**Background**
Dealers who supply and service professional cleaning equipment are asked for a robot that looks after the hard floors of shops, schools and care homes. It must collect dry dirt, scrub and dry in one pass, so that people can walk on the floor behind it. We are a specialist maker selling through these dealers and expect to build 400 a year. We cut, weld and machine metal, assemble and test. Suppliers cover castings, extrusions, plastics, rubber, printing, coating and electronics.

**Goals**
- Clean at least 1,000 m² an hour, nominal.
- Work two hours per charge at a mean draw of up to 1,280 W.
- Carry 25 litres of clean water and take back 25 litres of dirty water.
- Collect dust with or without wet cleaning.
- Charge by plug or unattended at a dock.
- Let one person swap the battery, empty the tanks into a floor drain and push a dead robot, all without tools.

**Constraints**
- Power comes from the pack our dealers stock: 25.6 V, 100 Ah, 426 × 184 × 168 mm, 22 kg.
- Pass a 900 mm clear doorway, turn round in a 1.2 m aisle and drive under 750 mm tables.
- Weigh at most 200 kg with battery, without water.
- Climb 7 degree ramps with both tanks full.
- Notice people, obstacles and stairs. If it touches someone, press with no more than 100 N.
- Meet IEC 60335-2-117 for automatic commercial floor machines.
- Withstand wet floors, detergent and grit, indoors.
- Factory cost at most €9,000 a machine, with at most €150,000 for all tooling.

## Design

**What the floor asks of the robot**

1. **Path and speed.** At 0.6 m/s, 1,000 m²/h needs a path of 463 mm. I take 600 mm, which gives 0.6 × 0.6 × 3,600 = 1,296 m²/h and leaves room for overlap.

2. **Worst drive load.** This is 200 kg plus 50 kg of water on a 7 degree ramp. The slope takes 299 N, speeding up at 0.2 m/s², the controller's limit on ramps, takes 50 N, and rolling at 2% takes 49 N. That makes 398 N, or 20 N m on each of two 200 mm wheels.

**Turning in the aisle, passing under the table**

3. **Two driven wheels near mid-length, with three castors.** A steered front wheel with a fixed axle 200 mm from the tail would put a 900 mm robot's nose 700 mm from its turning point. That is a 1.4 m circle, too large for the aisle. Wheels near the middle keep every part within 517 mm.

4. **Battery low, tanks one behind the other.** The pack lies across the chassis, with its top at 386 mm. Tanks 196 and 287 mm high end at 590 mm, under a lid at 633 mm. Stacking the second tank on the first would pass 750 mm. Tanks side by side would move 25 kg by 290 mm across the 630 mm track and shift 113 N from one drive wheel to the other.

5. **Welded steel frame.** An 8 mm chassis plate carries two 4 mm bulkheads and two 4 mm shelves. A full tank's 250 N on the 260 mm span of the middle shelf gives about 5 MPa, so plain S235 is enough for the shelf. The chassis plate takes each wheel's load 47 mm outside the middle of the gear case's bolts; its stress there is still to be worked out. The laser and press brake make it without tooling.

**Keeping grip at the foot of a ramp**

6. **Sprung tail castor.** Its wheel stands 310 mm behind the axle. When the drive wheels reach a ramp it must rise 310 × tan 7° = 38 mm, or it lifts them off. It has 40 mm of travel. Its spring is compressed 105 mm at about 4 N/mm, so it starts at 420 N.

7. **Wheel drives.** Each has a 250 W motor, a 15:1 planetary gearbox and a 56:20 spur stage, 42:1 in all. The spur stage lifts the motor 57 mm above the axle.
   - 0.8 N m × 42, less losses, gives 28 N m against the 20 needed.
   - At the 56 N m peak, the tooth force is 1,330 N on a 15 mm face: about 185 MPa at the pinion's root, in 42CrMo4.
   - Two 6004 bearings carry the wheel. The dished rim brings the tread's middle to 12 mm from the outer bearing's middle.
   - Spring brakes hold the robot. A lever behind the right door frees both.

**Scrubbing, then drying wider than the wet path**

8. **Two 300 mm discs.** One 600 mm disc would need 600 mm of length, and only about 435 mm lie behind the axle. The deck rests its 16 kg on the brushes. Each needs about 78 N × 0.5 × 0.11 m = 4.3 N m, and its motor gives 10.

9. **Floating deck.** Four links carry it and a 750 N actuator lifts its 157 N. The actuator's pin runs in a 28 mm slot, so the lowered deck follows the floor 18 mm up and 10 mm down.

10. **Swinging squeegee.** Its blade is 780 mm wide, 90 mm beyond the brushes on each side. The tip rollers reach 394 mm from the middle and the body only 371 mm, so the tips meet walls first. The arc is therefore centred on a pivot and yields 10 degrees each way. A 300 N actuator lifts it by cable against about 110 N. The two outer knobs free it backward.

**Air and water**

11. **Separate fans.** A 150 W fan draws air out of the dirty tank past a float valve, and so sucks the water in. A 100 W fan serves the front nozzle and dust bin, so dust can be collected alone.

12. **Water rate.** The clean tank fills to about 25 litres and reports empty with 2 left. Two hours therefore allow 0.19 l/min; the pump gives up to 0.3.

**Touching people gently**

13. **The whole front band is the bumper.** It slides on two 16 mm rods in ball bushes. Two springs of 0.76 N/mm start at 41 N together and reach 79 N after 25 mm. The switches trip after 3 mm. Lidar, sonars and drop sensors are there to act first.

**Power and cables**

14. The battery feeds the drivers through an 80 A fuse and a contactor. The stop button opens the contactor's coil circuit, and the brakes close. Two trunk cables run back through grommets to sealed junction boxes, and the brush motors' cables loop down to the moving deck. A hood and drip roof cover the electronics.

**Making 400 a year within the tooling budget**

- *Covers and doors:* pressure-formed ABS, routed. Injection tools for panels this large would use up the budget. Forming asks for draft and rounded corners.
- *Tanks and bin:* rotationally moulded HDPE, 5 mm thick, with routed openings.
- *Small repeated plastics:* moulded. Fourteen cover lugs per robot make 5,600 a year.
- *Ducted or awkward plastics:* sintered PA12, without tools.
- *Frame:* laser-cut, bent, welded and powder coated.
- *Deck, nozzle, squeegee mounts and yoke:* stainless 304, because they stay wet.
- *Drive parts:* turned, milled or hobbed. Gear cases are milled from plate; a casting tool isn't needed for 800.
- *Rubber:* blades, lips and skirts cut from sheet; tyres moulded.
- *Bought:* gear motors, actuators, fans, pump, castors, bearings, sensors, battery, tank necks and caps.

**Assembly**

1. Weld and coat the frame; fit grommets and actuators.
2. Hang the deck, then bolt on the wheel drives.
3. Fit the dust duct, then the nose floor with its castors and sensors.
4. Fit yoke, arm, nozzle, tail castor and squeegee.
5. Fit fan, pump, valve, electronics and battery rails.
6. Set in the tanks with their seals, then lid and console.
7. Fit bumper and covers.
8. Slide in battery and bin, hang the doors and attach the brushes by their magnets.

For service, the lid opens onto the tank caps. The left door releases the battery, and the right door gives access to bin, drain hose and brake lever.

**Check against the brief**

The changes called for below before release are not yet in the model: it still has the front band with 25 mm of travel, and lacks the soft contact edges on the upper nose, band corners, sides and tail and the clean tank's drain hose, tap and door.

- *1,000 m²/h:* met, 1,296 nominal. The bristles leave a 4 mm gap between the discs; whether they spread enough to close it is to be tested.
- *Two hours at 1,280 W:* met on paper by a new pack only, 2,560 Wh / 1,280 W = 2.0 h, with no reserve for ageing. How long an aged pack must last has to be asked of the buyer.
- *Water:* clean tank met only at nominal size, about 25 litres up to the filler neck's lower end, of which 23 are used before the warning. Dirty tank about 25 litres. Moulding tolerance can take either below 25, so both are to be tested by filling.
- *Dust alone:* met by the separate fan; pick-up to be tested.
- *Drying in one pass:* the blade spans the wet path; how dry it leaves the floor, also in turns, is to be tested.
- *Charging:* port and dock collector provided; to be tested.
- *Battery pack:* met, it has 1 mm of room in front and behind in its bay.
- *Doorway:* met, 787 mm straight and 842 mm with the squeegee fully swung.
- *Aisle:* met, 1.03 m circle with the squeegee fully swung.
- *Table:* met, about 645 mm.
- *Mass:* met, 175 kg.
- *Ramp:* torque met; grip on a wet ramp is to be tested. With both tanks full, speeding up by more than an estimated 0.28 m/s² sets the robot back on its tail stop, and a lowered, swung squeegee can touch the rear cover. Ramps are therefore marked on the robot's map: the controller lifts deck and squeegee before each one, and on it speeds up by at most 0.2 m/s² instead of 0.5.
- *100 N contact:* met only for a steady push from straight ahead on the front band, whose springs reach 79 N at full travel. The band slides only lengthwise, so where it is turned by 45 degrees the push is 79 / cos 45° = 112 N: its corners are a miss. Above 187 mm, at the sides and at the tail no spring limits the force, so a touch there is a miss. The estimated stop from 0.25 m/s takes 18 mm and fits the travel; a stop from 0.6 m/s doesn't. An obstacle that no sensor sees at full speed is therefore a miss. People can be hurt, so before release the upper nose, the band's corners, the sides and the tail need soft contact edges that stop the wheels, and the front band needs a longer travel on softer springs, each deep enough to stop the robot from the highest speed there. A leg can meet band and nose at once, so the 100 N must hold for both together; the depths are to be worked out and tested, and may cost length, width or speed.
- *Work without tools:* met for the battery and the dirty tank. For pushing, the lever frees the brakes, but the force isn't shown: lowered brushes drag 157 N × 0.5 = 78 N and rolling takes up to 49 N; blades and gears add to this, so the push is to be tested. Knobs hold battery and bin, and the left door needs its key. The dirty tank's tap reaches a floor drain on 0.6 m of hose. The clean tank has no drain hose, so emptying it is a miss. Before release it needs a hose and tap of its own behind a door, and their route past battery and bin is to be worked out.
- *Noticing people, obstacles and stairs:* sensors provided; to be tested.
- *IEC 60335-2-117 and resistance to wet floors, detergent and grit:* to be tested.
- *€9,000 and €150,000:* not costed. Formed covers, rotational moulding, flat-cut steel and printed ducts keep tooling low, but formed and printed parts cost more apiece than injection-moulded ones. Both totals have to be worked out from suppliers' prices and our own labour before release.

design.py (build123d, millimetres) builds the pieces and their assembly, and ends with product, the parts list, where each made piece names the folder of its shop programs. Its other words: bodies: what moves as one, the first standing still; joins: how the copies of a body hold; joints: a tree, each at 0 in the pose drawn; stops: copies that meet at the end of a range; loops: pins that close a linkage; couples: gears, screws, belts and cables; rolls: how it runs on the floor; springs: their two ends; cables: drawn only; order: each copy with the way it comes from, and how far; show: about six seconds of the product at work; along: threaded on before the wire is fixed; carries: the load of its use; yearly: how many are made in a year; spec: the ratings, loads, sizes and flows of such a product; drives: what moves each axis. Part 1 of 5:

FILE: design.py
"""The nose points to -y, +x is the robot's left."""

import contextlib
import functools
import math

from build123d import *


# ---------------------------------------------------------------- skin
WALL = 3  # formed covers
LEAN = 0.03  # draft of the covers' sides toward nose and tail
SEAM = 2
NOSE_Y, DOOR_Y, TAIL_Y = -130, (-123, 128), 130  # rear edge of the nose, edges of the doors, front edge of the tail
SKIRT_Z, BELT_Z, TAIL_Z, WAIST_Z, TOP_Z = 45, 188, 150, 418, 633
# A skin: the y of its widest line, the way it bulges, and its control rows (z, half width, y of the tip, fullness)
NOSE = (-110, -1, ((150, 371, -447, 2.85), (220, 371, -442, 2.9), (300, 369, -429, 3.1), (380, 366, -422, 3.15), (460, 360, -412, 3.1), (530, 350, -392, 3.05),
                   (582, 340, -360, 3.1), (613, 329, -327, 3.2), (631, 314, -296, 3.3), (638, 282, -264, 3.3), (642, 230, -215, 3.3)))
BAND = (-110, -1, ((20, 371, -441, 2.75), (58, 371, -447, 2.77), (85, 371, -453, 2.8), (112, 371, -451, 2.82), (160, 371, -447, 2.85), (220, 371, -442, 2.9)))
CHIN = (-110, -1, ((235, 376, -448, 3.0), (285, 371, -435, 3.08), (335, 365, -422, 3.15)))
VISOR = (-110, -1, ((300, 385, -445, 3.1), (385, 382, -438, 3.15), (465, 375, -427, 3.1), (537, 362, -404, 3.05),
                    (589, 349, -368, 3.1), (620, 335, -333, 3.2), (638, 318, -300, 3.3), (645, 284, -266, 3.3), (649, 230, -215, 3.3)))
TAIL = (110, 1, ((20, 359, 446, 2.55), (160, 359, 445, 2.55), (300, 356, 442, 2.55), (420, 351, 437, 2.5), (500, 343, 428, 2.45), (560, 333, 414, 2.45),
                 (602, 323, 392, 2.45), (624, 312, 365, 2.5), (634, 296, 340, 2.55), (640, 255, 292, 2.55)))
NICHE = (110, 1, ((150, 330, 435, 2.25), (280, 330, 433, 2.25), (410, 330, 430, 2.25)))  # floor of the recess across the tail


def row_at(rows, s):
    """The sizes at s (0 to 1) along the smooth curve that the rows control."""
    ends = [[2 * a - b for a, b in zip(rows[0], rows[1])], *rows, [2 * a - b for a, b in zip(rows[-1], rows[-2])]]
    k = max(min(int(s * (len(rows) - 1)), len(rows) - 2), 0)
    t = s * (len(rows) - 1) - k
    weights = ((1 - t) ** 3, 3 * t**3 - 6 * t * t + 4, -3 * t**3 + 3 * t * t + 3 * t + 1, t**3)
    return [sum(w * row[i] for w, row in zip(weights, ends[k:k + 4])) / 6 for i in range(len(rows[0]))]


def spot(skin, s, bearing):
    """The point of a skin at s and a bearing from its tip, -90 to 90."""
    y0, way, rows = skin
    z, half, tip, n = row_at(rows, s)
    across, along = math.sin(math.radians(bearing)), math.cos(math.radians(bearing))
    k = (abs(across) ** n + abs(along) ** n) ** (-1 / n)
    reach = abs(tip - y0) * along * k
    drop = LEAN * reach * (max(z - 560, 0) / 80) ** 2 * (way < 0)  # the top of the nose has draft too
    return ((half - LEAN * reach) * across * k, y0 + way * reach, z - drop)


def under(skin, s, bearing, depth=0):
    """The point that lies depth below the skin."""
    bearing_in = max(min(bearing, 89.9), -89.9)
    up = Vector(spot(skin, s + 1e-4, bearing_in)) - Vector(spot(skin, s - 1e-4, bearing_in))
    round_ = Vector(spot(skin, s, bearing_in + 0.05)) - Vector(spot(skin, s, bearing_in - 0.05))
    return Vector(spot(skin, s, bearing)) + round_.cross(up).normalized() * depth * skin[1]


def solve(rising, value, low, high):
    for _ in range(32):
        low, high = ((low + high) / 2, high) if rising((low + high) / 2) < value else (low, (low + high) / 2)
    return low


def level(skin, z):
    return solve(lambda s: row_at(skin[2], s)[0], z, 0, 1)


def on_skin(skin, x, z, depth=0):
    s = level(skin, z)
    return under(skin, s, solve(lambda b: spot(skin, s, b)[0], x, -90, 90), depth)


def ring(points, flat=False):
    """A level of a skin, closed across its back."""
    if flat:
        points = [Vector(p.X, p.Y, points[0].Z) for p in points]
    return Wire([Edge.make_spline(points, parameters=list(range(len(points)))), Edge.make_line(points[-1], points[0])])


BEARINGS = [-90 + 7.5 * k for k in range(25)]


@functools.cache
def body(skin, depth=0):
    """The solid inside a skin, or inside the face that lies depth below it."""
    count = 2 * (len(skin[2]) - 1)
    return Solid.make_loft([ring([under(skin, k / count, b, depth) for b in BEARINGS], k in (0, count)) for k in range(count + 1)])


def slab(x=(-600, 600), y=(-600, 600), z=(-50, 800)):
    return Solid.make_box(x[1] - x[0], y[1] - y[0], z[1] - z[0], Plane((x[0], y[0], z[0])))


def runs(corners, steps=9):
    """A polygon of (u, v, radius) with its corners rounded, as rows of points: each corner, then the side that follows it."""
    arcs = []
    for before, (u, v, radius), after in zip(corners[-1:] + corners, corners, corners[1:] + corners[:1]):
        tip = Vector(u, v)
        a, b = (Vector(*before[:2]) - tip).normalized(), (Vector(*after[:2]) - tip).normalized()
        half = math.radians(a.get_angle(b)) / 2
        centre = tip + (a + b).normalized() * radius / math.sin(half)
        first, turn = tip + a * radius / math.tan(half) - centre, math.copysign(180 - 2 * math.degrees(half), b.cross(a).Z)
        arcs.append([centre + first.rotate(Axis.Z, turn * k / 4) for k in range(5)])
    sides = [[a[-1] + (b[0] - a[-1]) * k / steps for k in range(steps + 1)] for a, b in zip(arcs, arcs[1:] + arcs[:1])]
    return [run for pair in zip(arcs, sides) for run in pair]


def both_sides(corners):
    return [*corners, *((-u, v, r) for u, v, r in corners[::-1])]


def each(change, *rims):
    return [[change(*points) for points in zip(*rows)] for rows in zip(*rims)]


def normals(rim, to):
    """Normals of the flank that runs from one rim to the other; they point away from what the rims enclose."""
    middle = sum((row[0] for row in rim), Vector()) / len(rim)
    out = []
    for k, row in enumerate(rim):
        near = [rim[k - 1][-2], *row, rim[(k + 1) % len(rim)][1]]
        out.append([((near[i + 2] - p).normalized() + (p - near[i]).normalized()).cross(to[k][i] - p).normalized() for i, p in enumerate(row)])
    sign = math.copysign(1, sum(n.dot(p - middle) for ns, row in zip(out, rim) for n, p in zip(ns, row)))
    return each(lambda n: n * sign, out)


def flank(a, b, grow, past_a, past_b):
    """The two rims, each carried on along the flank between them, and moved out by grow."""
    return (each(lambda p, q, n: p + (p - q).normalized() * past_a + n * grow, a, b, normals(a, b)),
            each(lambda p, q, n: p + (p - q).normalized() * past_b + n * grow, b, a, normals(b, a)))


def flattened(rim, way, draft=0, beyond=10):
    """The rim, thrown along way onto a plane beyond it; with draft it widens on the way."""
    far = max(p.dot(way) for row in rim for p in row) + beyond
    middle = sum((p for row in rim for p in row), Vector()) / sum(map(len, rim))
    return each(lambda p: p + (way + way.cross(p - middle).cross(way).normalized() * draft) * (far - p.dot(way)), rim)


def through(*rims):
    return Solid.make_loft([Wire([Edge.make_spline(row, parameters=list(range(len(row)))) for row in rim]) for rim in rims], ruled=True)


def on_plane(plane, x, z):
    """The point of a sloping plane at x and z."""
    n, o = plane.z_dir, plane.origin
    return Vector(x, o.Y - (n.X * (x - o.X) + n.Z * (z - o.Z)) / n.Y, z)


def pocket(skin, mouth, bed, floor, depth):
    """A recess from a mouth (x, z, radius) on the skin to a bed on the plane floor; with depth, what it takes of the room behind the wall."""
    rim = each(lambda p: on_skin(skin, p.X, p.Y), runs(mouth, 5))
    foot = each(lambda p: on_plane(floor, p.X, p.Y), runs(bed, 5))
    top, side = flank(rim, foot, depth, 3, 0)
    side = each(lambda p, q: q - (q - p) * (depth + floor.to_local_coords(q).Z) / (q - p).dot(floor.z_dir), top, side)
    recess = through(flattened(top, FORWARD), top, side)
    # The wall is fuller behind the bed's edge
    return recess.fillet(2 + depth / 2, min(recess.faces().filter_by(GeomType.PLANE), key=lambda face: face.distance_to(floor.origin)).edges())


def softened(shape, radius, where):
    """Rounds the sharp edges whose middle (x, y, z) is where the test holds."""
    solid, sides = shape.solid(), {}
    for face in solid.faces():
        for edge in face.edges():
            if where(*(edge @ 0.5)):
                sides.setdefault(edge, []).append(face.normal_at(edge @ 0.5))
    return solid.fillet(radius, [edge for edge, (a, *_, b) in sides.items() if a.get_angle(b) > 15])


def prism(face, reach=900):
    """All that lies in line with a flat face, to both sides of it."""
    way = face.normal_at() * reach
    return Solid.extrude(face.translate(-way), 2 * way)


def outline(corners, plane=Plane.XY):
    """A face from corners (u, v) or (u, v, radius), on a plane."""
    face = Face(Wire.make_polygon([c[:2] for c in corners]))
    for u, v, *radius in corners:
        if radius and radius[0]:
            face = face.fillet_2d(radius[0], [min(face.vertices(), key=lambda p: math.hypot(p.X - u, p.Y - v))])
    return face.transform_shape(plane.reverse_transform)


FORWARD, UP = Vector(0, -1, 0), Vector(0, 0, 1)


# ---------------------------------------------------------------- features that many pieces share
LOW, HIGH = (Align.CENTER, Align.CENTER, Align.MIN), (Align.CENTER, Align.CENTER, Align.MAX)
CLEAR = {3: 3.4, 4: 4.5, 5: 5.5, 6: 6.6, 8: 9, 10: 11}
PITCH = {3: 0.5, 4: 0.7, 5: 0.8, 6: 1, 8: 1.25}
LEFT, BACK = Vector(1, 0, 0), Vector(0, 1, 0)
SIDES = (1, -1)


def seats(way, *points):
    """Places whose z axis points along way: for screws, the side of the head."""
    return [Plane(p, z_dir=way).location for p in points]


def paired(*points):
    return [(s * x, y, z) for x, y, z in points for s in SIDES]


def circle_of(count, radius, first=0, centre=(0, 0)):
    return [(centre[0] + radius * math.cos(a), centre[1] + radius * math.sin(a)) for a in (math.radians(first + 360 * k / count) for k in range(count))]


def bore(places, d, depth, start=0):
    """Holes under the places, from start to depth."""
    with Locations(*[at * Pos(0, 0, -start) for at in places]):
        Cylinder(d / 2, depth - start, align=HIGH, mode=Mode.SUBTRACT)


def tap(places, d, length, start=0):
    """Blind tapped holes: the thread at its full diameter, and the core drill two and a half pitches deeper."""
    pitch = PITCH[d]
    bore(places, d, start + length, start)
    bore(places, round(d - pitch + 0.01, 1), start + length + 2.5 * pitch, start)


def plate(corners, plane, thickness):
    return Solid.extrude(outline(corners, plane), plane.z_dir * thickness)


def turned(profile):
    """A solid of revolution about z from (radius, z) corners."""
    return Solid.revolve(outline(profile, Plane.XZ), 360, Axis.Z)


def rod(d, start, end):
    return Solid.make_cylinder(d / 2, (Vector(end) - Vector(start)).length, Plane(start, z_dir=Vector(end) - Vector(start)))


def strip(start, heading, steps, thickness, aside=0):
    """The section of a bent strip. Steps are straight lengths and (radius, degrees to the left) of a line that leaves start
    at heading; the strip lies from aside to aside + thickness on its left."""
    flanks = []
    for offset_ in (aside, aside + thickness):
        way = Vector(1, 0).rotate(Axis.Z, heading)
        at, edges = Vector(start) + UP.cross(way) * offset_, []
        for step in steps:
            if isinstance(step, tuple):
                arm = UP.cross(way) * (offset_ - math.copysign(step[0], step[1]))
                edges.append(Edge.make_three_point_arc(at, *(at - arm + arm.rotate(Axis.Z, step[1] * k) for k in (0.5, 1))))
                way = way.rotate(Axis.Z, step[1])
            else:
                edges.append(Edge.make_line(at, at + way * step))
            at = edges[-1] @ 1
        flanks.append(edges)
    a, b = flanks
    return Face(Wire([*a, Edge.make_line(a[-1] @ 1, b[-1] @ 1), *b[::-1], Edge.make_line(b[0] @ 0, a[0] @ 0)]))


def flange(a, b, out, up, thickness, *legs):
    """A flange on the edge a to b of a sheet's outer face: it leaves along out and folds toward up, with an inner radius
    of one thickness. legs: the straight lengths; a negative one folds back, away from the sheet."""
    steps = [step for leg in legs for step in (((2 * thickness, 90) if leg > 0 else (thickness, -90)), abs(leg))]
    plane = Plane(a, x_dir=out, z_dir=Vector(out).cross(Vector(up)))
    return Solid.extrude(strip((0, 0), 0, steps, thickness).transform_shape(plane.reverse_transform), Vector(b) - Vector(a))


def mirrored(corners):
    return [*corners, *((-c[0], *c[1:]) for c in corners[::-1])]


def width_at(skin, y, z, depth=0):
    """How far from the middle a skin lies at y and z."""
    s = level(skin, z)
    return under(skin, s, solve(lambda b: -skin[1] * spot(skin, s, b)[1], -skin[1] * y, 0, 90), depth).X


# ---------------------------------------------------------------- nose
SLOT_Z, SLOT_END, SLOT_LIP = (173, 201), -196, 9  # the lidar looks out through this slot
CHIN_EDGE = [(182, 256, 42), (232, 340, 5)]
LAMP_MOUTH, LAMP_BED = [(231, 293, 6), (310, 293, 14), (315, 326, 6), (229, 326, 6)], [(235, 303, 4), (303, 303, 10), (307, 323, 4), (234, 323, 4)]
LAMP_FLOOR = Plane((270, -362, 313), x_dir=(math.cos(math.radians(38)), math.sin(math.radians(38)), 0), z_dir=(math.sin(math.radians(38)), -math.cos(math.radians(38)), 0))
BROW_MOUTH, BROW_BED = both_sides([(147, 320, 24), (172, 358, 7)]), both_sides([(143, 324, 20), (164, 355, 5)])
BROW_FLOOR = Plane((0, -408, 340), x_dir=(1, 0, 0), z_dir=(0, -1, 0))
BROW_LIGHTS, LED_PITCH, LED_HOLE = [BROW_FLOOR.location * Pos(x, -2) for x in (-90, 0, 90)], 14, 9  # behind the lenses
POD_HALF, POD_Y = 47, -348  # the camera pod reaches into the visor
# The visor's edge and the top of its bevel: (bearing, z)
VISOR_EDGE = [(0, 353), (9, 353), (18, 353), (25, 353), (28.3, 359), (30.5, 378), (33, 432), (35.3, 480), (38, 525), (42, 570), (46, 598), (52, 618), (61, 628), (74, 632), (89, 633)]
VISOR_CREST = [(0, 398), (7, 398), (14, 398), (19.5, 398), (22.7, 403), (25, 420), (27.5, 463), (30.5, 506), (33.7, 548), (38, 588), (42.5, 615), (49, 632), (59, 640), (73, 642.5), (89, 643)]
VISOR_NOTCH = [(50, -351, 601, 16), (50, -281, 636, 3), (219, -276, 633, 30), (273, -112, 645, 0)]  # round the pod and the control panel: (x, y, z, radius)
VISOR_PULL = FORWARD.rotate(Axis.X, -44)  # the way it leaves its tool
VISOR_AT = Plane(VISOR_PULL * 545, x_dir=LEFT, z_dir=VISOR_PULL)  # its four tips stand on this plane
BOND = 0.15  # glue line


def notch():
    """The opening in the nose for the control panel and the camera pod."""
    return outline(both_sides([(POD_HALF, POD_Y, 16), (POD_HALF, -277, 3), (216, -272, 30), (277, -90, 0)]))


def led_holes(*lights):
    return [at * Pos(k * LED_PITCH, 0) for at in lights for k in (-1, 0, 1)]


def with_twin(plane):
    """The place of a plane on the left, and of its twin on the right."""
    twin = lambda v: Vector(-v.X, v.Y, v.Z)
    return [plane.location, Plane(twin(plane.origin), x_dir=twin(plane.x_dir), z_dir=twin(plane.z_dir)).location]


CORNER_LIGHTS = with_twin(LAMP_FLOOR)


def slot_tool(skin, depth):
    """The groove, as a ring of the skin's own levels, ended by a slope at each side."""
    middle, reach, grown = sum(SLOT_Z) / 2, (SLOT_Z[1] - SLOT_Z[0]) / 2 + SLOT_LIP, 1.38 * depth
    sunk = SLOT_LIP + 3 + depth
    levels = [(middle - reach - grown - 4, -4), (middle - reach - grown + sunk, sunk), (middle + reach + grown - sunk, sunk), (middle + reach + grown + 4, -4)]
    rings = []
    for z, d in levels:
        points = [under(skin, level(skin, z), b, d) for b in BEARINGS]
        rings.append(ring([Vector(p.X, p.Y, z) for p in points]))
    half = spot(skin, level(skin, middle), 78)[0]
    end = SLOT_END + SLOT_LIP + 3 + grown
    plan = outline([(half + 20, end + 20), (half - 30, end - 30), (30 - half, end - 30), (-half - 20, end + 20), (-half - 20, -500), (half + 20, -500)])
    return (prism(plan) & slab(z=(levels[0][0] + 1, levels[-1][0] - 1))) - Solid.make_loft(rings, ruled=True)


def chin(depth):
    """The raised mask under the visor."""
    foot = each(lambda p: on_skin(NOSE, p.X, p.Y), runs(both_sides(CHIN_EDGE)))
    crest = each(lambda p: on_skin(NOSE, p.X, p.Y, -4), runs(both_sides([(x - 10, z + 7 * (1 if z < 300 else -1), r * 0.85) for x, z, r in CHIN_EDGE])))
    low, high = flank(foot, crest, -depth, 4, 8)
    return through(flattened(low, -FORWARD), low, high, flattened(high, FORWARD)) & body(CHIN, depth) & slab(y=(-500, -370))


@functools.cache
def nose_form(depth):
    lamps = [pocket(NOSE, LAMP_MOUTH, LAMP_BED, LAMP_FLOOR, depth), pocket(NOSE, BROW_MOUTH, BROW_BED, BROW_FLOOR, depth) & slab(x=(-600, 0))]
    return (body(NOSE, depth) + chin(depth)) - [slot_tool(NOSE, depth), *lamps, *(lamp.mirror(Plane.YZ) for lamp in lamps)]


@functools.cache
def band_form(depth):
    return body(BAND, depth) - slot_tool(BAND, depth)


def make_nose():
    with BuildPart() as nose:
        add(nose_form(0) & slab(y=(-500, NOSE_Y), z=(BELT_Z + SEAM / 2, 700)))
        add(softened(nose_form(WALL), 2.2, lambda x, y, z: y < -320 and z < 365 and (z > 310 if abs(x) < 175 else abs(x) > 225 and z > 285)), mode=Mode.SUBTRACT)
        add(slab(y=(-500, SLOT_END), z=SLOT_Z), mode=Mode.SUBTRACT)
        add(prism(notch()) & slab(z=(540, 700)), mode=Mode.SUBTRACT)
        bore(led_holes(*CORNER_LIGHTS, *BROW_LIGHTS), LED_HOLE, WALL + 1, -1)
    return nose.part


def make_nose_band():
    with BuildPart() as band:
        add(band_form(0) & slab(y=(-500, NOSE_Y), z=(SKIRT_Z, BELT_Z - SEAM / 2)))
        add(band_form(WALL), mode=Mode.SUBTRACT)
        add(slab(y=(-500, SLOT_END), z=SLOT_Z), mode=Mode.SUBTRACT)
    return band.part


def visor_rim(skin, rows, depth):
    """One row of points from the right horn round to the left one."""
    rows = [(-b, z) for b, z in rows[:0:-1]] + rows
    curve = Edge.make_spline([(b, level(skin, z) * 200) for b, z in rows], parameters=list(range(len(rows))))
    points = [under(skin, p.Y / 200, p.X, depth) for p in (Vector(curve.geom_adaptor().Value(k / 2)) for k in range(2 * len(rows) - 1))]
    return points


@functools.cache
def visor_rims():
    return visor_rim(NOSE, VISOR_EDGE, -WALL - 0.7), visor_rim(VISOR, VISOR_CREST, 0)


def closed(points):
    """An open row of points, carried on straight behind the nose and closed there."""
    a, b = points[-1] + Vector(0, 30, 0), points[0] + Vector(0, 30, 0)
    return [points, [points[-1], a], [a, b], [b, points[0]]]


@functools.cache
def visor_form(depth):
    edge, crest = visor_rims()
    low, high = [], []
    for k, (p, q) in enumerate(zip(edge, crest)):
        way = (q - p).normalized()
        near = slice(max(k - 1, 0), k + 2)
        n_low, n_high = ((row[near][-1] - row[near][0]).cross(way).normalized() * depth for row in (edge, crest))
        low.append(p - way * 12 - n_low)
        high.append(q + way * 6 - n_high)
    low, high = closed(low), closed(high)
    return VISOR_AT.to_local_coords(through(flattened(low, -VISOR_PULL, 0.1), low, high, flattened(high, VISOR_PULL, beyond=60)) & body(VISOR, depth))


def visor_trim():
    """The visor's outline, seen along its pull."""
    rim = each(lambda p: Vector(*tuple(VISOR_AT.to_local_coords(p))[:2]), closed(visor_rims()[0]))
    corners = [(*tuple(VISOR_AT.to_local_coords(Vector(x, y, z)))[:2], r) for x, y, z, r in VISOR_NOTCH]
    return Face(Wire([Edge.make_spline(row, parameters=list(range(len(row)))) for row in rim])) - outline(both_sides([*corners, (corners[-1][0], 450, 0)]))


def make_visor():
    with BuildPart() as visor:
        add(visor_form(0) & prism(visor_trim().face()))
        add(visor_form(WALL), mode=Mode.SUBTRACT)
        split(bisect_by=Plane.XY)
    return visor.part


# ---------------------------------------------------------------- tail
LID_HALF, LID_Y, LID_ARC, LID_CORNER = 287, (-107, 335), 700, 190
NICHE_Z, NICHE_END = (196, 371), (232, 278)  # bottom and top of the recess; y of its ends at its top and at its bottom
TAIL_FLOOR = Plane((0, NICHE_END[0], NICHE_Z[1] - 2), x_dir=-LEFT, z_dir=Vector(0, NICHE_Z[1] - 2 - NICHE_Z[0], NICHE_END[1] - NICHE_END[0]))
TAIL_LIGHTS = with_twin(Plane(on_plane(TAIL_FLOOR, 316, 300), x_dir=TAIL_FLOOR.y_dir, z_dir=TAIL_FLOOR.z_dir))  # behind the lenses
FINGER_NOTCH = [(120, 326, 0), (156, 326, 6), (156, 248, 12), (120, 224, 0)]  # (y, z), beside the left door; the charging socket lies in it
EYE_Z, EYE_WINDOW = 347, (46, 24)


def lid_outline(gap):
    with BuildSketch() as plan:
        with BuildLine():
            side = LID_Y[1] - LID_ARC + math.sqrt((LID_ARC + gap) ** 2 - (LID_HALF + gap) ** 2)
            Polyline((-LID_HALF - gap, side), (-LID_HALF - gap, LID_Y[0] - gap), (LID_HALF + gap, LID_Y[0] - gap), (LID_HALF + gap, side))
            ThreePointArc((LID_HALF + gap, side), (0, LID_Y[1] + gap), (-LID_HALF - gap, side))
        make_face()
        fillet(plan.vertices().group_by(Axis.Y)[-1], LID_CORNER + gap)
        fillet(plan.vertices().group_by(Axis.Y)[0], 10 + gap)
    return plan.face()


def make_tail_top():
    with BuildPart() as top:
        add(body(TAIL) & slab(y=(TAIL_Y, 500), z=(WAIST_Z + SEAM / 2, 700)))
        add(body(TAIL, WALL), mode=Mode.SUBTRACT)
        add(prism(lid_outline(SEAM)), mode=Mode.SUBTRACT)
    return top.part


def niche_side(depth):
    """The recess as seen from the side; its ledge and its roof open toward the back."""
    face = outline([(500, NICHE_Z[0] - 7), (NICHE_END[1], NICHE_Z[0], 42), (NICHE_END[0], NICHE_Z[1] - 2, 7), (500, NICHE_Z[1] + 6)], Plane.YZ)
    return Face(face.outer_wire().offset_2d(depth)) if depth else face


@functools.cache
def tail_form(depth):
    cut = Solid.extrude(niche_side(depth).translate((-420, 0, 0)), (840, 0, 0)) - body(NICHE, depth)
    rim = [e for e in cut.edges() if abs(e.center().X) < 400 and e.center().Y < 450 and e.geom_type != GeomType.LINE]
    return softened(body(TAIL, depth) - cut.solid().fillet(3 + depth, rim), 2.3 if depth else 4.5, lambda x, y, z: y > 200 and TAIL_Z < z < 400)


def make_tail_skirt():
    with BuildPart() as skirt:
        add(tail_form(0) & slab(y=(TAIL_Y, 500), z=(TAIL_Z, WAIST_Z - SEAM / 2)))
        add(tail_form(WALL), mode=Mode.SUBTRACT)
        add(prism(outline(FINGER_NOTCH, Plane.YZ)) & slab(x=(330, 400)), mode=Mode.SUBTRACT)
        with BuildSketch(Plane.XZ.offset(-200)):
            with Locations((0, EYE_Z)):
                SlotOverall(*EYE_WINDOW)
        extrude(amount=-300, mode=Mode.SUBTRACT)
        bore(led_holes(*TAIL_LIGHTS), LED_HOLE, WALL + 1, -1)
    return skirt.part


# ---------------------------------------------------------------- doors
DOOR_WALL = 4
GRIP_Y, GRIP_Z, GRIP_X = (-91, 103), (546, 604), 304
VENT_ANGLE, VENT_PITCH, VENT_W, VENT_Y, VENT_Z = 62, 23.5, 5, (-79, 102), (205, 417)
LINE_Y, LINE_LOW, LINE_W, LINE_DEPTH = -30, 185, 2, 1.5  # the style line leaves the belt seam and joins the waist seam
LOCK_AT, LOCK_HOLE = (101, 387), (19.6, 16.5)  # for the 19 mm cam lock, which has two flats 16 apart


def door_body(depth):
    """The doors keep the section that the tail has at its front edge."""
    points = []
    for k in range(19):
        bearing = solve(lambda b: -spot(TAIL, k / 18, b)[1], -TAIL_Y, 0, 90)
        p = under(TAIL, k / 18, bearing, depth)
        points.append(Vector(p.X, -200, p.Z))
    rim = Wire([Edge.make_spline(points), *Wire.make_polygon([points[-1], (200, -200, points[-1].Z), (200, -200, points[0].Z), points[0]], close=False).edges()])
    return Solid.extrude(Face(rim), (0, 400, 0))


def grip_tool(depth):
    side = prism(outline([(GRIP_X, GRIP_Z[1] - 3), (370, GRIP_Z[1] + 9), (370, GRIP_Z[0] - 36), (GRIP_X, GRIP_Z[1] - 22)], Plane.XZ))
    plan = prism(outline([(290, GRIP_Y[0] + 9), (380, GRIP_Y[0] - 15), (380, GRIP_Y[1] + 15), (290, GRIP_Y[1] - 9)]))
    tool = (side & plan).solid()
    tool = tool.fillet(4, [e for e in tool.edges() if e.center().X < 369])
    return tool.offset_3d([], depth) if depth else tool


@functools.cache
def door_form(depth):
    return door_body(depth) - grip_tool(depth)


def vent_lines():
    """Ends (y, z) of the nine slanting vents; the style line takes the place of a tenth."""
    rise, lines = math.tan(math.radians(VENT_ANGLE)), []
    for k in (-5, -4, -3, -2, -1, 1, 2, 3, 4):
        y = LINE_Y + k * VENT_PITCH
        low, high = max(VENT_Z[0], VENT_Z[0] + (VENT_Y[0] - y) * rise), min(VENT_Z[1] if k < 0 else LOCK_AT[1] - 20, VENT_Z[0] + (VENT_Y[1] - y) * rise)
        lines.append([(y + (z - VENT_Z[0]) / rise, z) for z in (low, high)])
    return lines


def style_line():
    run = lambda z: LINE_Y + (z - VENT_Z[0]) / math.tan(math.radians(VENT_ANGLE))
    with BuildLine() as line:
        FilletPolyline((DOOR_Y[0] - 5, LINE_LOW), (run(LINE_LOW), LINE_LOW), (run(WAIST_Z), WAIST_Z), (DOOR_Y[1] + 5, WAIST_Z), radius=30)
    return line.wire()


@functools.cache
def door_panel():
    with BuildPart() as door:
        add(door_form(0) & slab(x=(LID_HALF + SEAM, 400), y=DOOR_Y, z=(SKIRT_Z, 700)))
        add(door_form(DOOR_WALL), mode=Mode.SUBTRACT)
        with BuildSketch(Plane.YZ):
            for a, b in vent_lines():
                with Locations(((a[0] + b[0]) / 2, (a[1] + b[1]) / 2)):
                    SlotCenterToCenter(math.dist(a, b), VENT_W, rotation=VENT_ANGLE)
        extrude(amount=400, mode=Mode.SUBTRACT)
        add(Solid.extrude(Plane.YZ * Face(style_line().offset_2d(LINE_W / 2)), (400, 0, 0)) - door_body(LINE_DEPTH), mode=Mode.SUBTRACT)
    return door.part


def lock_hole():
    with BuildSketch() as hole:
        with Locations(LOCK_AT):
            Circle(LOCK_HOLE[0] / 2)
            Rectangle(30, LOCK_HOLE[1], mode=Mode.INTERSECT)
        fillet([corner for corner in hole.vertices() if abs(corner.Y - LOCK_AT[1]) > 1], 4.2)
    return hole.face()


def make_left_door():
    hole = lock_hole()
    with BuildPart() as door:
        add(door_panel())
        with BuildSketch(Plane.YZ):
            add(hole)
        extrude(amount=400, mode=Mode.SUBTRACT)
    return door.part


def make_right_door():
    with BuildPart() as door:
        add(door_panel().mirror(Plane.YZ))
    return door.part


# ---------------------------------------------------------------- lid
LID_DEEP, LID_EDGE, LID_DRAFT, LID_WALL = 16, 6, 4, 3.3  # drawn from 4 mm sheet
LID_INSIDE, LID_BOND = TOP_Z - LID_WALL, 0.05
LATCH_HALF, LATCH_Y = 65, 262
HINGE_GAP, HINGE_GAP_Z = 40, LID_INSIDE - 0.5


def lid_form(depth, deep=LID_DEEP):
    """The lid is widest at its rim, LID_DEEP below its top."""
    slope = math.tan(math.radians(LID_DRAFT))
    with BuildPart() as form:
        for below in (deep, depth):
            with BuildSketch(Plane.XY.offset(TOP_Z - below)):
                add(lid_outline((below - LID_DEEP) * slope - depth))
        loft(ruled=True)
        fillet(form.edges().group_by(Axis.Z)[-1], LID_EDGE - depth)
    return form.part


def latch_notch():
    return outline(both_sides([(LATCH_HALF + 4, LATCH_Y - 9, 8), (LATCH_HALF + 4, 360, 0)]))


def make_lid():
    outside, inside = lid_form(0), lid_form(LID_WALL, LID_DEEP + 2)
    with BuildPart() as lid:
        add(outside)
        add(inside, mode=Mode.SUBTRACT)
        add(prism(latch_notch()), mode=Mode.SUBTRACT)
        for s in SIDES:  # the hinges pass through the front rim
            add(slab(x=(s * LID_HINGE_X - HINGE_GAP / 2, s * LID_HINGE_X + HINGE_GAP / 2), y=(-120, -95), z=(600, HINGE_GAP_Z)), mode=Mode.SUBTRACT)
    return lid.part


# ---------------------------------------------------------------- layout under the covers
AXLE_Y, WHEEL_R, WHEEL_X, WHEEL_W = 10, 100, 292, 46
CHASSIS_Z, CHASSIS_T, SHEET = 205, 8, 4
DECK_TOP = CHASSIS_Z + CHASSIS_T
FLOOR_Z, FLOOR_T = 128, 10  # the nose floor lies on the front castors
FRONT_Y, REAR_Y = -132, 128  # faces of the bulkheads toward the battery bay
MID_Z, REAR_Z, CONSOLE_Z = 394, 303, 597  # tops of the two shelves and of the front bulkhead's flange
FACE_Y = FRONT_Y - SHEET
CASTOR_AT, CASTOR_HOLES = (160, -295), (60, 80)
PIVOT_Y, TAIL_CASTOR_Y = -212, 298
DISC_X, DISC_Y = 151, 166
LINK_Y, LINK_Z, LINK_DROP, LINK_X = (66, 164), (94, 164), 20, 212
RAM_Y, PIN_HEIGHT, WINCH_Y, WINCH_X, PULLEY_R, ROPE_D = 109, 28, 258, -262, 15, 2
BAY_Y, RAIL_T = (-100, 86), 5
DUST_PORTS, PORT_D, DUCT_AT, DUCT_D = ((-172, 345), (-252, 300)), 58, (-172, -172), 40  # (x, z) of the bin's inlet and outlet
FAN_AT, EXHAUST_Y = (140, 275), 30  # the wet fan blows its damp air down through the chassis
CLEAN_OUTLET, DIRTY_DRAIN, SUMP = (260, 99), (-205, 215), (42, 30, 8)  # the sump's radii and depth
DRAIN_Z, DRAIN_WAY, HOSE_D, TAP_AT = 272, 32, 25, (-311, -110, 491)  # in its clip the tap's mouth lies 10 above the highest water
TRUNK_Z = 440
TRUNKS, BATTERY_WAY = [(314, TRUNK_Z), (-302, TRUNK_Z)], (318, 300)  # (x, z) of the cable ways in the bulkheads
FLOOR_WAYS, FEED_WAY, WATER_WAY, RAM_WAY = [(20, -168), (130, -168)], (65, 215), (215, 280), (0, 245)
FLOOR_WAY, SMALL_WAY, NOSE_WAYS = (46, 48, 10), 18, [(72, -352), (100, -356), (-100, -356)]
ROPE_WAY = (3, WINCH_Y)
BUTTON_AT = (151, -202)
HINGE_AT, HINGE_Z = (342, -111), (90, 324)
DOOR_STOP_Z = 186

CASE_X, CASE_BOLTS = 252, (8, 24)

# Screws: where each head bears, and the side that it is on
CASE_SCREWS = seats(UP, *paired(*[(CASE_X + along, AXLE_Y + across, DECK_TOP) for along in CASE_BOLTS for across in (-40, 40)]))
PILLAR_AT = [(s * x, y) for x, y in ((85, -312), (262, -226)) for s in SIDES]  # behind the 230 degrees that the lidar sees
PILLAR_TOP_SCREWS = seats(UP, *[(x, y, DECK_TOP) for x, y in PILLAR_AT])
PILLAR_FOOT_SCREWS = seats(-UP, *[(x, y, FLOOR_Z) for x, y in PILLAR_AT])
CASTOR_SCREWS = seats(-UP, *paired(*[(CASTOR_AT[0] + i * CASTOR_HOLES[0] / 2, CASTOR_AT[1] + k * CASTOR_HOLES[1] / 2, FLOOR_Z - 3) for i in SIDES for k in SIDES]))
PIVOT_SCREW = seats(UP, (0, PIVOT_Y, FLOOR_Z + FLOOR_T))
GUIDE_D, GUIDE_Z = 26, (113, 240)  # the guide of the sprung tail castor
PLUNGER_SCREW = seats(UP, (0, TAIL_CASTOR_Y, GUIDE_Z[1] + 2.5))
HANGER_AT, NOZZLE_Z = (260, -186), 44
HANGER_TOP_SCREWS = seats(UP, *paired((*HANGER_AT, DECK_TOP)))
RAIL_SCREWS = seats(UP, *[(x, y, DECK_TOP + RAIL_T) for y in (BAY_Y[0] + 12.5, BAY_Y[1] - 12.5) for x in (-215, 0, 215)])
BATTERY_KNOB, BIN_KNOB = seats(UP, (318, -7, DECK_TOP + 8)), seats(UP, (-319, 47, DECK_TOP + 3))
LIDAR_Y, SONAR_AT, CONTACT_Y = -368, ((192, -355, 22), (285, -280, 55)), -374
# Drop sensors look down ahead of each castor, at each corner and ahead of each drive wheel, and behind each drive wheel: (x, y, turn)
DROP_AT, REAR_DROP_AT = ((95, -398, 0), (262, -335, 45), (336, -211, 90)), (319, 172, 90)
SONARS = [Location((s * x, y, FLOOR_Z + FLOOR_T), (0, 0, s * turn)) for x, y, turn in SONAR_AT for s in SIDES]
LIDAR_SCREWS = seats(-UP, *paired((24, LIDAR_Y, FLOOR_Z)))
SONAR_SCREWS = [at * Location((x, 0, -FLOOR_T), (180, 0, 0)) for at in SONARS for x in (-10, 10)]
CONTACT_X, CONTACT_Z = 52, 68
CONTACT_SCREWS = seats(-UP, *paired((CONTACT_X, CONTACT_Y, CONTACT_Z - 4)))
CONTACT_POST_SCREWS = seats(UP, *paired((CONTACT_X, CONTACT_Y, FLOOR_Z + FLOOR_T)))
# The bumper's rods slide in two housed ball bushes, SC16LUU
ROD_D, ROD_X, BLOCK_Y, BLOCK, BLOCK_AXIS, BLOCK_WING, BLOCK_HOLES = 16, 28, -318.5, (50, 85, 38.5), 19, 32.5, (36, 60)
ROD_Z, TIE_Y = FLOOR_Z - BLOCK_AXIS, BLOCK_Y + BLOCK[1] / 2
hung = lambda x, y, turn, z=FLOOR_Z: [Location((s * x, y, z), (0, 0, s * turn)) * Rot(180, 0, 0) for s in SIDES]
BLOCKS = hung(ROD_X, BLOCK_Y, 0)
BLOCK_SCREWS = [at * Pos(i * BLOCK_HOLES[0] / 2, k * BLOCK_HOLES[1] / 2, BLOCK_WING) for at in BLOCKS for i in SIDES for k in SIDES]
CABLE_CLIP_AT, CABLE_CLIP_REACH, CABLE_CLIP_T = (48, 15, CHASSIS_Z - 6), 12, 2  # where the brush motors' cables start their loops to the deck
CABLE_CLIP_SCREWS = seats(-UP, *paired((CABLE_CLIP_AT[0] - CABLE_CLIP_REACH, CABLE_CLIP_AT[1], CHASSIS_Z - CABLE_CLIP_T)))
CLIP_DROP = 14
CLIP_SCREW = seats(BACK, (TAP_AT[0], FRONT_Y + 3, TAP_AT[2] - CLIP_DROP))
# Bought boxes with two mounting tabs: (length, width, height), and the middle of the face that they stand on
BOXES = {"computer": (170, 110, 48), "driver": (150, 90, 34), "converter": (74, 50, 30), "contactor": (56, 50, 50), "fuse": (84, 28, 30), "junction": (56, 50, 36),
         "pump": (70, 56, 58), "valve": (44, 36, 52), "port": (36, 44, 18), "diode": (50, 36, 18), "drop": (26, 14, 18), "rear drop": (26, 14, 18), "switch": (18, 24, 18), "release": (30, 22, 18)}
on_front = lambda x, z: Plane((x, FACE_Y, z), x_dir=LEFT, z_dir=FORWARD).location
BOX_AT = {"computer": [on_front(-8, 470)], "driver": [on_front(-8, 350), on_front(190, 350)], "converter": [on_front(-45, 268)], "contactor": [on_front(75, 268)], "fuse": [on_front(200, 268)],
          "junction": [Plane((s * 262, REAR_Y + SHEET, 256), x_dir=LEFT, z_dir=BACK).location for s in SIDES], "pump": [Pos(240, 228, DECK_TOP) * Rot(0, 0, -35)], "valve": [Pos(-115, 304, DECK_TOP) * Rot(0, 0, 90)],
          "port": [Plane((316, REAR_Y + SHEET, 296), x_dir=UP, z_dir=BACK).location], "diode": [Pos(78, -262, FLOOR_Z + FLOOR_T)],
          "drop": [at for place in DROP_AT for at in hung(*place)], "rear drop": hung(*REAR_DROP_AT, CHASSIS_Z), "switch": hung(76, TIE_Y - 1.5 - BOXES["switch"][1] / 2, 0),
          "release": [Plane((-314, FRONT_Y, 175), x_dir=UP, z_dir=BACK).location]}
box_screws = lambda *kinds: [at * Pos(s * (BOXES[k][0] / 2 + 6), 0, 4) for k in kinds for at in BOX_AT[k] for s in SIDES]
FRONT_BOXES, REAR_BOXES, FLOOR_BOXES = ("computer", "driver", "converter", "contactor", "fuse"), ("junction", "port"), ("pump", "valve")
BOARD_AT, BOARD, BOARD_HOLES, STANDOFF = on_front(190, 470), (160, 100, 1.6), (150, 90), 8
BOARD_POSTS = [BOARD_AT * Pos(i * BOARD_HOLES[0] / 2, k * BOARD_HOLES[1] / 2) for i in SIDES for k in SIDES]
SOCKETS = {**{f"sonar {k + 1}": (-62 + 11 * k, -42) for k in range(4)}, "drop 1": (-18, -42), "drop 2": (-7, -42), "bumper": (4, -42), "supply": (32, -40), "drivers": (58, -42),
           "contactor": (-70, -30), "dry fan": (-70, -16), "right trunk": (-68, 10), "computer": (-72, 33), "left trunk": (68, -14), "lights": (70, 14), "main switch": (-56, 42), "stop": (-39, 42), "dock": (50, 43)}
HOOD_X, HOOD_Z, HOOD_DEEP, HOOD_T = (-112, 288), (240, 540), 62, 1.5
HOOD_SCREWS = seats(FORWARD, *[(x, FACE_Y - HOOD_T, z) for x in (HOOD_X[0] - 10, HOOD_X[1] + 10) for z in (340, 480)])
WET_FAN_SCREWS = seats(UP, *[(x, y, DECK_TOP + 4) for x, y in circle_of(3, 66, 70, FAN_AT)])
DRY_FAN_SCREWS = [on_front(*DUST_PORTS[1]) * Pos(x, y, 4) for x, y in circle_of(3, 58, 90)]
PORT_HOLES = circle_of(2, 36, 135)
PORT_SCREWS = [on_front(*DUST_PORTS[0]) * Pos(x, y, 4) for x, y in PORT_HOLES]
SADDLE_X = WINCH_X + 108
SADDLE_SCREWS = seats(UP, *[(SADDLE_X, WINCH_Y + s * 26, DECK_TOP + 4) for s in SIDES])
POST_AT, PROP_AT = [(s * x, y) for x, y in ((218, -215), (190, -250)) for s in SIDES], [(s * 225, -160) for s in SIDES]  # the control panel's posts: screwed, and only standing
POST_SCREWS = seats(-UP, *[(x, y, CONSOLE_Z - SHEET) for x, y in POST_AT])
LID_HINGE_X, LID_AXIS = 160, (-101, 624)
LID_HINGE_SCREWS = seats(UP, *paired(*[(LID_HINGE_X + x, -152, CONSOLE_Z + 4) for x in (-10, 10)]))
TANK_TOP, CLAMP_T = 590, 3
CLAMPS = [Pos(s * 170, REAR_Y, TANK_TOP) for s in SIDES] + [Pos(s * 24, REAR_Y + SHEET, TANK_TOP) * Rot(0, 0, 180) for s in SIDES]
CLAMP_SCREWS = [at * Location((x, -CLAMP_T, 18), (90, 0, 0)) for at in CLAMPS for x in (-12, 12)]
# The covers are bonded to lugs, which are screwed to the bulkheads: each cover's skin, and the heights of its lugs
COVERS = {"nose": (NOSE, (255, 400, 515)), "skirt": (TAIL, (207, 342)), "top": (TAIL, (480, 580))}
LUGS = {-1: ("Front lug", 46, 2.5), 1: ("Rear lug", 17, 3.7)}  # from the cover to the screw, and the lean of the pad
LUG_PAD = (30, 22)
FENDER_SCREWS = seats(BACK, *paired(*[(326, REAR_Y + SHEET + 2, z) for z in (85, 125)]))


@functools.cache
def lug_places(name, side):
    """Each has its origin where the glue line meets the bulkhead, x toward the cover and z away from the bulkhead."""
    skin, heights = COVERS[name]
    face, places = FACE_Y if skin[1] < 0 else REAR_Y + SHEET, []
    for z in heights:
        low, high = (Vector(side * width_at(skin, face, z + s * LUG_PAD[0] / 2), face, z + s * LUG_PAD[0] / 2) for s in (-1, 1))
        places.append(Plane((low + high) / 2, x_dir=BACK.cross(high - low) * side, z_dir=BACK * skin[1]).location * Pos(-WALL - BOND, 0))
    return places


def lug_screws(*names, sides=SIDES):
    return [at * Location((-LUGS[COVERS[name][0][1]][1], 0, -SHEET), (180, 0, 0)) for name in names for side in sides for at in lug_places(name, side)]


# ---------------------------------------------------------------- frame, welded
def make_chassis():
    plan = [(120, -385, 40), (255, -330, 60), (300, -230, 40), (300, FRONT_Y), (330, FRONT_Y), (330, REAR_Y), (300, REAR_Y),
            (300, 146), (327, 146, 4), (327, 198, 4), (300, 198), (300, 215, 30), (270, 275, 30), (200, 345, 30)]
    with BuildPart() as chassis:
        with BuildSketch(Plane.XY.offset(CHASSIS_Z)):
            add(outline(mirrored(plan)))
            with Locations((DISC_X, DISC_Y + 1), (-DISC_X, DISC_Y + 1)):  # the brush motors rise through these
                Circle(49, mode=Mode.SUBTRACT)
            with Locations((0, RAM_Y - 2)):
                RectangleRounded(50, 42, 8, mode=Mode.SUBTRACT)
            with Locations(DUCT_AT, (FAN_AT[0], FAN_AT[1] + EXHAUST_Y)):
                Circle(DUCT_D / 2 + 2, mode=Mode.SUBTRACT)
            with Locations(*FLOOR_WAYS):
                RectangleRounded(*FLOOR_WAY, mode=Mode.SUBTRACT)
            with Locations((0, TAIL_CASTOR_Y)):
                Circle(GUIDE_D / 2 + 0.15, mode=Mode.SUBTRACT)
            with Locations(ROPE_WAY, *[(s * FEED_WAY[0], FEED_WAY[1]) for s in SIDES]):  # lift cable and feed tubes
                Circle(SMALL_WAY / 2, mode=Mode.SUBTRACT)
        extrude(amount=CHASSIS_T)
        bore(CASE_SCREWS + PILLAR_TOP_SCREWS + HANGER_TOP_SCREWS, CLEAR[8], CHASSIS_T)
        bore(RAIL_SCREWS, 5, 20)
        bore(BATTERY_KNOB + BIN_KNOB, 6, 20)
        bore(box_screws(*FLOOR_BOXES, "rear drop") + WET_FAN_SCREWS + SADDLE_SCREWS + CABLE_CLIP_SCREWS, 4, 20)
    return chassis.part


def make_nose_floor():
    plan = [(120, -416, 60), (235, -374, 60), (312, -308, 50), (344, -238, 30), (345, -184, 4), (327, -184, 4), (312, -208, 10), (40, -208, 10), (25, -188, 10)]
    with BuildPart() as floor:
        add(plate(mirrored(plan), Plane.XY.offset(FLOOR_Z), FLOOR_T))
        bore(PILLAR_FOOT_SCREWS + PIVOT_SCREW, CLEAR[8], FLOOR_T)
        bore(CASTOR_SCREWS, 8, 20)
        bore(LIDAR_SCREWS + SONAR_SCREWS + CONTACT_POST_SCREWS, CLEAR[4], FLOOR_T)
        bore(box_screws("drop", "switch", "diode"), 4, 20)
        bore(BLOCK_SCREWS, 4, BLOCK_WING + FLOOR_T)
        bore(seats(-UP, *[(x, y, FLOOR_Z) for x, y in NOSE_WAYS]), SMALL_WAY, FLOOR_T)
    return floor.part


def bulkhead_edge(skin, y, heights):
    return [(round(width_at(skin, y, z) - WALL - 3), z) for z in heights]


def make_front_bulkhead():
    bend_z = CONSOLE_Z - 2 * SHEET
    edge = [(300, DECK_TOP), (300, 48, 5), (363, 48, 5), *bulkhead_edge(NOSE, FACE_Y, (230, 330, 420, 490, 545, 575)), (265, 575, 4), (265, bend_z)]
    with BuildPart() as bulkhead:
        add(plate(mirrored(edge), Plane.XZ.offset(-FRONT_Y), SHEET))
        add(flange((-265, FRONT_Y, bend_z), (265, FRONT_Y, bend_z), UP, FORWARD, SHEET, 126) & prism(outline(mirrored([(265, -120), (265, -165), (205, -266, 10)]))))
        bore(seats(BACK, *[(x, FRONT_Y, z) for x, z in DUST_PORTS]), PORT_D + 2, SHEET)
        bore(seats(BACK, *[(x, FRONT_Y, z) for x, z in (*TRUNKS, BATTERY_WAY)]), 26, SHEET)
        bore(seats(UP, *paired((*BUTTON_AT, CONSOLE_Z))), 34, SHEET)  # room for the switches' nuts
        bore(seats(UP, (0, -225, CONSOLE_Z)), 40, SHEET)
        bore(lug_screws("nose") + POST_SCREWS, CLEAR[4], SHEET)
        bore(box_screws(*FRONT_BOXES, "release") + HOOD_SCREWS + DRY_FAN_SCREWS + PORT_SCREWS + LID_HINGE_SCREWS + CLIP_SCREW, 4, 8)
        bore(BOARD_POSTS, 3, SHEET)
    return bulkhead.part


LID_REST_Z = LID_INSIDE - 3


def make_rear_bulkhead():
    bend_z, face_y = LID_REST_Z - 2 * SHEET, REAR_Y + SHEET
    arch = [(DISC_X - 36, DECK_TOP), (DISC_X - 36, 262, 10), (DISC_X + 36, 262, 10), (DISC_X + 36, DECK_TOP)]
    edge = [*arch, (300, DECK_TOP), (300, 60, 5), (350, 60, 5), *bulkhead_edge(TAIL, face_y, (200, 330, 420, 490, 545, 585, 604)), (250, 604, 4), (250, bend_z)]
    with BuildPart() as bulkhead:
        add(plate(mirrored(edge), Plane.XZ.offset(-face_y), SHEET))
        for s in SIDES:  # the lid's buffers stand on these tabs
            add(flange((s * 215, REAR_Y, bend_z), (s * 250, REAR_Y, bend_z), UP, BACK, SHEET, 20))
        with BuildSketch(Plane.XZ.offset(-face_y)):
            with Locations((-16, 349)):  # room for the deck actuator's gearbox
                RectangleRounded(100, 46, 8)
            with Locations((333.5, LOCK_AT[1] - 11)):  # the lock's cam turns into this slot
                RectangleRounded(6, 44, 2)
            with Locations((DIRTY_DRAIN[0], DRAIN_Z)):
                Circle(DRAIN_WAY / 2)
            with Locations(RAM_WAY, *TRUNKS, WATER_WAY):
                Circle(13)
        extrude(amount=SHEET, mode=Mode.SUBTRACT)
        bore(lug_screws("skirt", "top"), CLEAR[4], SHEET)
        bore(box_screws(*REAR_BOXES) + FENDER_SCREWS + CLAMP_SCREWS, 4, 8)
    return bulkhead.part


TANK_HALF = 290


def lips(y0, y1, z):
    """The two upturned ends of a shelf, which locate its tank."""
    x = TANK_HALF + 1 - SHEET
    return [flange((s * x, y0, z - SHEET), (s * x, y1, z - SHEET), LEFT * s, UP, SHEET, 26) for s in SIDES]


def driver_holes(screws, z):
    return seats(UP, *[(at.position.X, at.position.Y, z) for at in screws])


def make_mid_shelf():
    x = TANK_HALF + 1 - SHEET
    with BuildPart() as shelf:
        add(plate(mirrored([(x - 12, FRONT_Y), (x - 12, -110), (x, -110), (x, 70), (x - 12, 70), (x - 12, 80), (x, 80), (x, REAR_Y)]), Plane.XY.offset(MID_Z - SHEET), SHEET))
        add(lips(-110, 70, MID_Z))
        bore(seats(UP, (*CLEAN_OUTLET, MID_Z)), 34, SHEET)
    return shelf.part


def make_rear_shelf():
    x, back = TANK_HALF + 1 - SHEET, 330
    with BuildPart() as shelf:
        add(plate(mirrored([(x - 12, REAR_Y + SHEET), (x - 12, 150), (x, 150), (x, 205), (x - 12, 205), (x - 12, 250, 20), (200, back - 12, 20), (60, back - 12), (60, back)]), Plane.XY.offset(REAR_Z - SHEET), SHEET))
        add(lips(150, 205, REAR_Z))
        add(flange((-60, back, REAR_Z), (60, back, REAR_Z), BACK, -UP, SHEET, REAR_Z - DECK_TOP - 2 * SHEET))
        bore(seats(UP, (*FAN_AT, REAR_Z)), 62, SHEET)
        bore(seats(UP, (*DIRTY_DRAIN, REAR_Z)), 2 * SUMP[0] + 6, SHEET)
        bore(driver_holes(WET_FAN_SCREWS + box_screws(*FLOOR_BOXES) + SADDLE_SCREWS + PLUNGER_SCREW, REAR_Z), 12, SHEET)
    return shelf.part


def make_link_hanger():
    with BuildPart() as hanger:
        with BuildSketch():
            add(outline([(-13, LINK_Z[0] - 13, 12), (13, LINK_Z[0] - 13, 12), (34, CHASSIS_Z), (-13, CHASSIS_Z)]))
            with Locations(*[(0, z) for z in LINK_Z]):
                Circle(3, mode=Mode.SUBTRACT)
        extrude(amount=6)
    return hanger.part


def make_hinge_lug():
    """It reaches round the door's front edge; its origin is the hinge's axis."""
    root = FRONT_Y - HINGE_AT[1]
    with BuildPart() as lug:
        with BuildSketch():
            add(outline([(7, -7, 6.5), (7, 7, 6.5), (-41, 7, 8), (-41, root), (-22, root), (-22, -7, 3)]))
            Circle(3, mode=Mode.SUBTRACT)
        extrude(amount=6)
    return lug.part


def make_door_stop():
    with BuildPart() as stop:
        add(plate([(0, -10), (0, 10), (-18, 10, 3), (-18, -10, 3)], Plane.XY, SHEET))
    return stop.part


CLEVIS_GAP, CLEVIS_T, CLEVIS_L, PIN_D, TOP_PIN_HEIGHT = 21, 2, 22, 6, 14

def clevis(pin_height=PIN_HEIGHT, slot=0, gap=CLEVIS_GAP):
    """A fork for an actuator's eye; its base lies on z = 0 and its pin runs along x. A slot lets the pin move toward the base."""
    x = gap / 2 - CLEVIS_T
    with BuildPart() as fork:
        Box(2 * x, CLEVIS_L, CLEVIS_T, align=LOW)
        for s in SIDES:
            add(flange((s * x, -CLEVIS_L / 2, 0), (s * x, CLEVIS_L / 2, 0), LEFT * s, UP, CLEVIS_T, pin_height + 10 - 2 * CLEVIS_T))
        fillet(fork.edges().filter_by(Axis.X).group_by(Axis.Z)[-1], 8)
        with BuildSketch(Plane.YZ):
            with Locations((0, pin_height - slot / 2)):
                if slot:
                    SlotCenterToCenter(slot, PIN_D + 0.3, rotation=90)
                else:
                    Circle(PIN_D / 2 + 0.1)
        extrude(amount=20, both=True, mode=Mode.SUBTRACT)
    return fork.part


def make_clevis():
    return clevis()


def make_top_clevis():
    return clevis(TOP_PIN_HEIGHT)


KEEPERS, KEEPER_HOLE = circle_of(8, PULLEY_R + 4.5)[:3], 4.1  # three pins, 0.5 over the pulley's rim, keep the slack rope in its groove


def make_pulley_bracket():
    """A clevis whose cheeks reach on along -y, past the pulley's rim."""
    x, toe, reach = CLEVIS_GAP / 2 - CLEVIS_T, -4, PULLEY_R + 11
    back = toe + CLEVIS_L
    cheek = [(back, -1), (back, PIN_HEIGHT + reach, 5), (-reach, PIN_HEIGHT + reach, 16), (-reach, PIN_HEIGHT - 8, 5), (toe, 9), (toe, -1)]
    with BuildPart() as bracket:
        add(slab((-x, x), (toe, back), (0, CLEVIS_T)))
        for s in SIDES:
            add(flange((s * x, -reach - 1, 0), (s * x, back + 1, 0), LEFT * s, UP, CLEVIS_T, PIN_HEIGHT + reach) & prism(outline(cheek, Plane.YZ)))
        bore(seats(LEFT, (20, 0, PIN_HEIGHT)), PIN_D + 0.2, 40)
        bore(seats(LEFT, *[(20, -u, PIN_HEIGHT + v) for u, v in KEEPERS]), KEEPER_HOLE, 40)
    return bracket.part


def make_rope_fork():
    """A bolt clamps it on the actuator's rod."""
    fork = clevis(gap=RAM_ROD)
    with BuildPart() as part:
        add(fork)
        bore(seats(UP, (0, 0, CLEVIS_T)), ROPE_D + 0.5, CLEVIS_T)
    return part.part


def post(d, length, *threads):
    """A turned post on z = 0, tapped (size, depth) at its foot and at its top."""
    with BuildPart() as part:
        Cylinder(d / 2, length, align=LOW)
        chamfer(part.edges().filter_by(GeomType.CIRCLE), 0.5)
        for (size, deep), place in zip(threads, seats(-UP, (0, 0, 0)) + seats(UP, (0, 0, length))):
            tap([place], size, deep)
    return part.part


PILLAR = (25, CHASSIS_Z - FLOOR_Z - FLOOR_T, (8, 15), (8, 15))
# The tail castor gives way by 40, so that the drive wheels keep their grip at the foot of a 7 degree ramp.
# Its spring holds it on the lower stop while the robot climbs that ramp with a full dirty tank.
TAIL_TRAVEL, CASTOR_Z, SEAT_T = 40, 70, 2
PLUNGER_Z, GUIDE_L = CASTOR_Z + SEAT_T, GUIDE_Z[1] - GUIDE_Z[0]
CASTOR_GUIDE = [(9, 0.5), (9.5, 0), (GUIDE_D / 2, 0), (GUIDE_D / 2, GUIDE_L), (9.5, GUIDE_L), (9, GUIDE_L - 0.5)]
PLUNGER = (16, GUIDE_Z[1] + 1 - PLUNGER_Z, (8, 17), (6, 13))
# A coil spring: wire, outer diameter, active coils, free and fitted length
CASTOR_SPRING = (4, 38, 16.5, 238, CHASSIS_Z - PLUNGER_Z)
SHROUD, SHROUD_Z = (40, 45), 118  # a tube round the spring
CONTACT_POST = (16, FLOOR_Z - CONTACT_Z, (4, 10), (4, 10))
NOZZLE_HANGER = (16, CHASSIS_Z - NOZZLE_Z, (6, 13), (8, 15))
PANEL_T = 4
PANEL_POST = (16, TOP_Z - PANEL_T - CONSOLE_Z, (4, 10))


def make_pillar():
    return post(*PILLAR)


def make_castor_guide():
    with BuildPart() as guide:
        add(turned(CASTOR_GUIDE))
    return guide.part


def make_castor_plunger():
    return post(*PLUNGER)


def tube(inside, outside, length):
    with BuildPart() as part:
        Cylinder(outside / 2, length, align=LOW)
        Hole(inside / 2)
    return part.part


def coil(wire, d, _coils, _free, fitted):
    return tube(d - 2 * wire, d, fitted)


def make_castor_spring():
    return coil(*CASTOR_SPRING)


def make_spring_shroud():
    return tube(*SHROUD, CHASSIS_Z - SHROUD_Z)


def make_contact_post():
    return post(*CONTACT_POST)


def make_nozzle_hanger():
    return post(*NOZZLE_HANGER)


def make_panel_post():
    return post(*PANEL_POST)


RAIL_L, RAIL_W, RAIL_H = 600, 30, 20


def make_guide_rail():
    """Battery and dust bin slide on two angles; the origin is the heel."""
    with BuildPart() as rail:
        with BuildSketch(Plane.YZ):
            Polygon((0, 0), (RAIL_W, 0), (RAIL_W, RAIL_T), (RAIL_T, RAIL_T), (RAIL_T, RAIL_H), (0, RAIL_H), align=None)
        extrude(amount=RAIL_L / 2, both=True)
        with Locations(*[(at.position.X, RAIL_T + 12.5, RAIL_T) for at in RAIL_SCREWS[:3]]):
            CounterSinkHole(CLEAR[5] / 2, 11.2 / 2, counter_sink_angle=90)
    return rail.part


def make_tank_clamp():
    """Its foot lies on the tank at z = 0, its back on the bulkhead at y = 0."""
    with BuildPart() as clamp:
        add(plate([(-22, -6), (22, -6), (22, -45, 5), (-22, -45, 5)], Plane.XY, CLAMP_T))
        add(flange((-22, -6, 0), (22, -6, 0), BACK, UP, CLAMP_T, 22))
        with BuildSketch(Plane.XZ):  # slots: the clamp is set down on the tank
            with Locations((-12, 18), (12, 18)):
                SlotCenterToCenter(4, CLEAR[4], rotation=90)
        extrude(amount=CLAMP_T, mode=Mode.SUBTRACT)
    return clamp.part


def make_bin_stop():
    """A knob clamps it behind the dust bin; its origin is under the knob."""
    t, reach = CLAMP_T, BIN_X[0] - 0.3 - BIN_KNOB[0].position.X
    with BuildPart() as stop:
        add(plate([(-11, -12, 4), (reach - 2 * t, -12), (reach - 2 * t, 12), (-11, 12, 4)], Plane.XY, t))
        add(flange((reach - 2 * t, -12, 0), (reach - 2 * t, 12, 0), LEFT, UP, t, 28))
        bore(seats(UP, (0, 0, t)), CLEAR[6], t)
    return stop.part


BIN_GUIDE = (135, 40)


def make_bin_guide():
    """Welded under the mid shelf, it backs the top of the dust bin against its gaskets; its origin is the middle of its upper edge"""
    length, deep = BIN_GUIDE
    with BuildPart() as guide:
        add(plate(mirrored([(length / 2, 0), (length / 2, -deep, 8)]), Plane.XY, SHEET))
    return guide.part
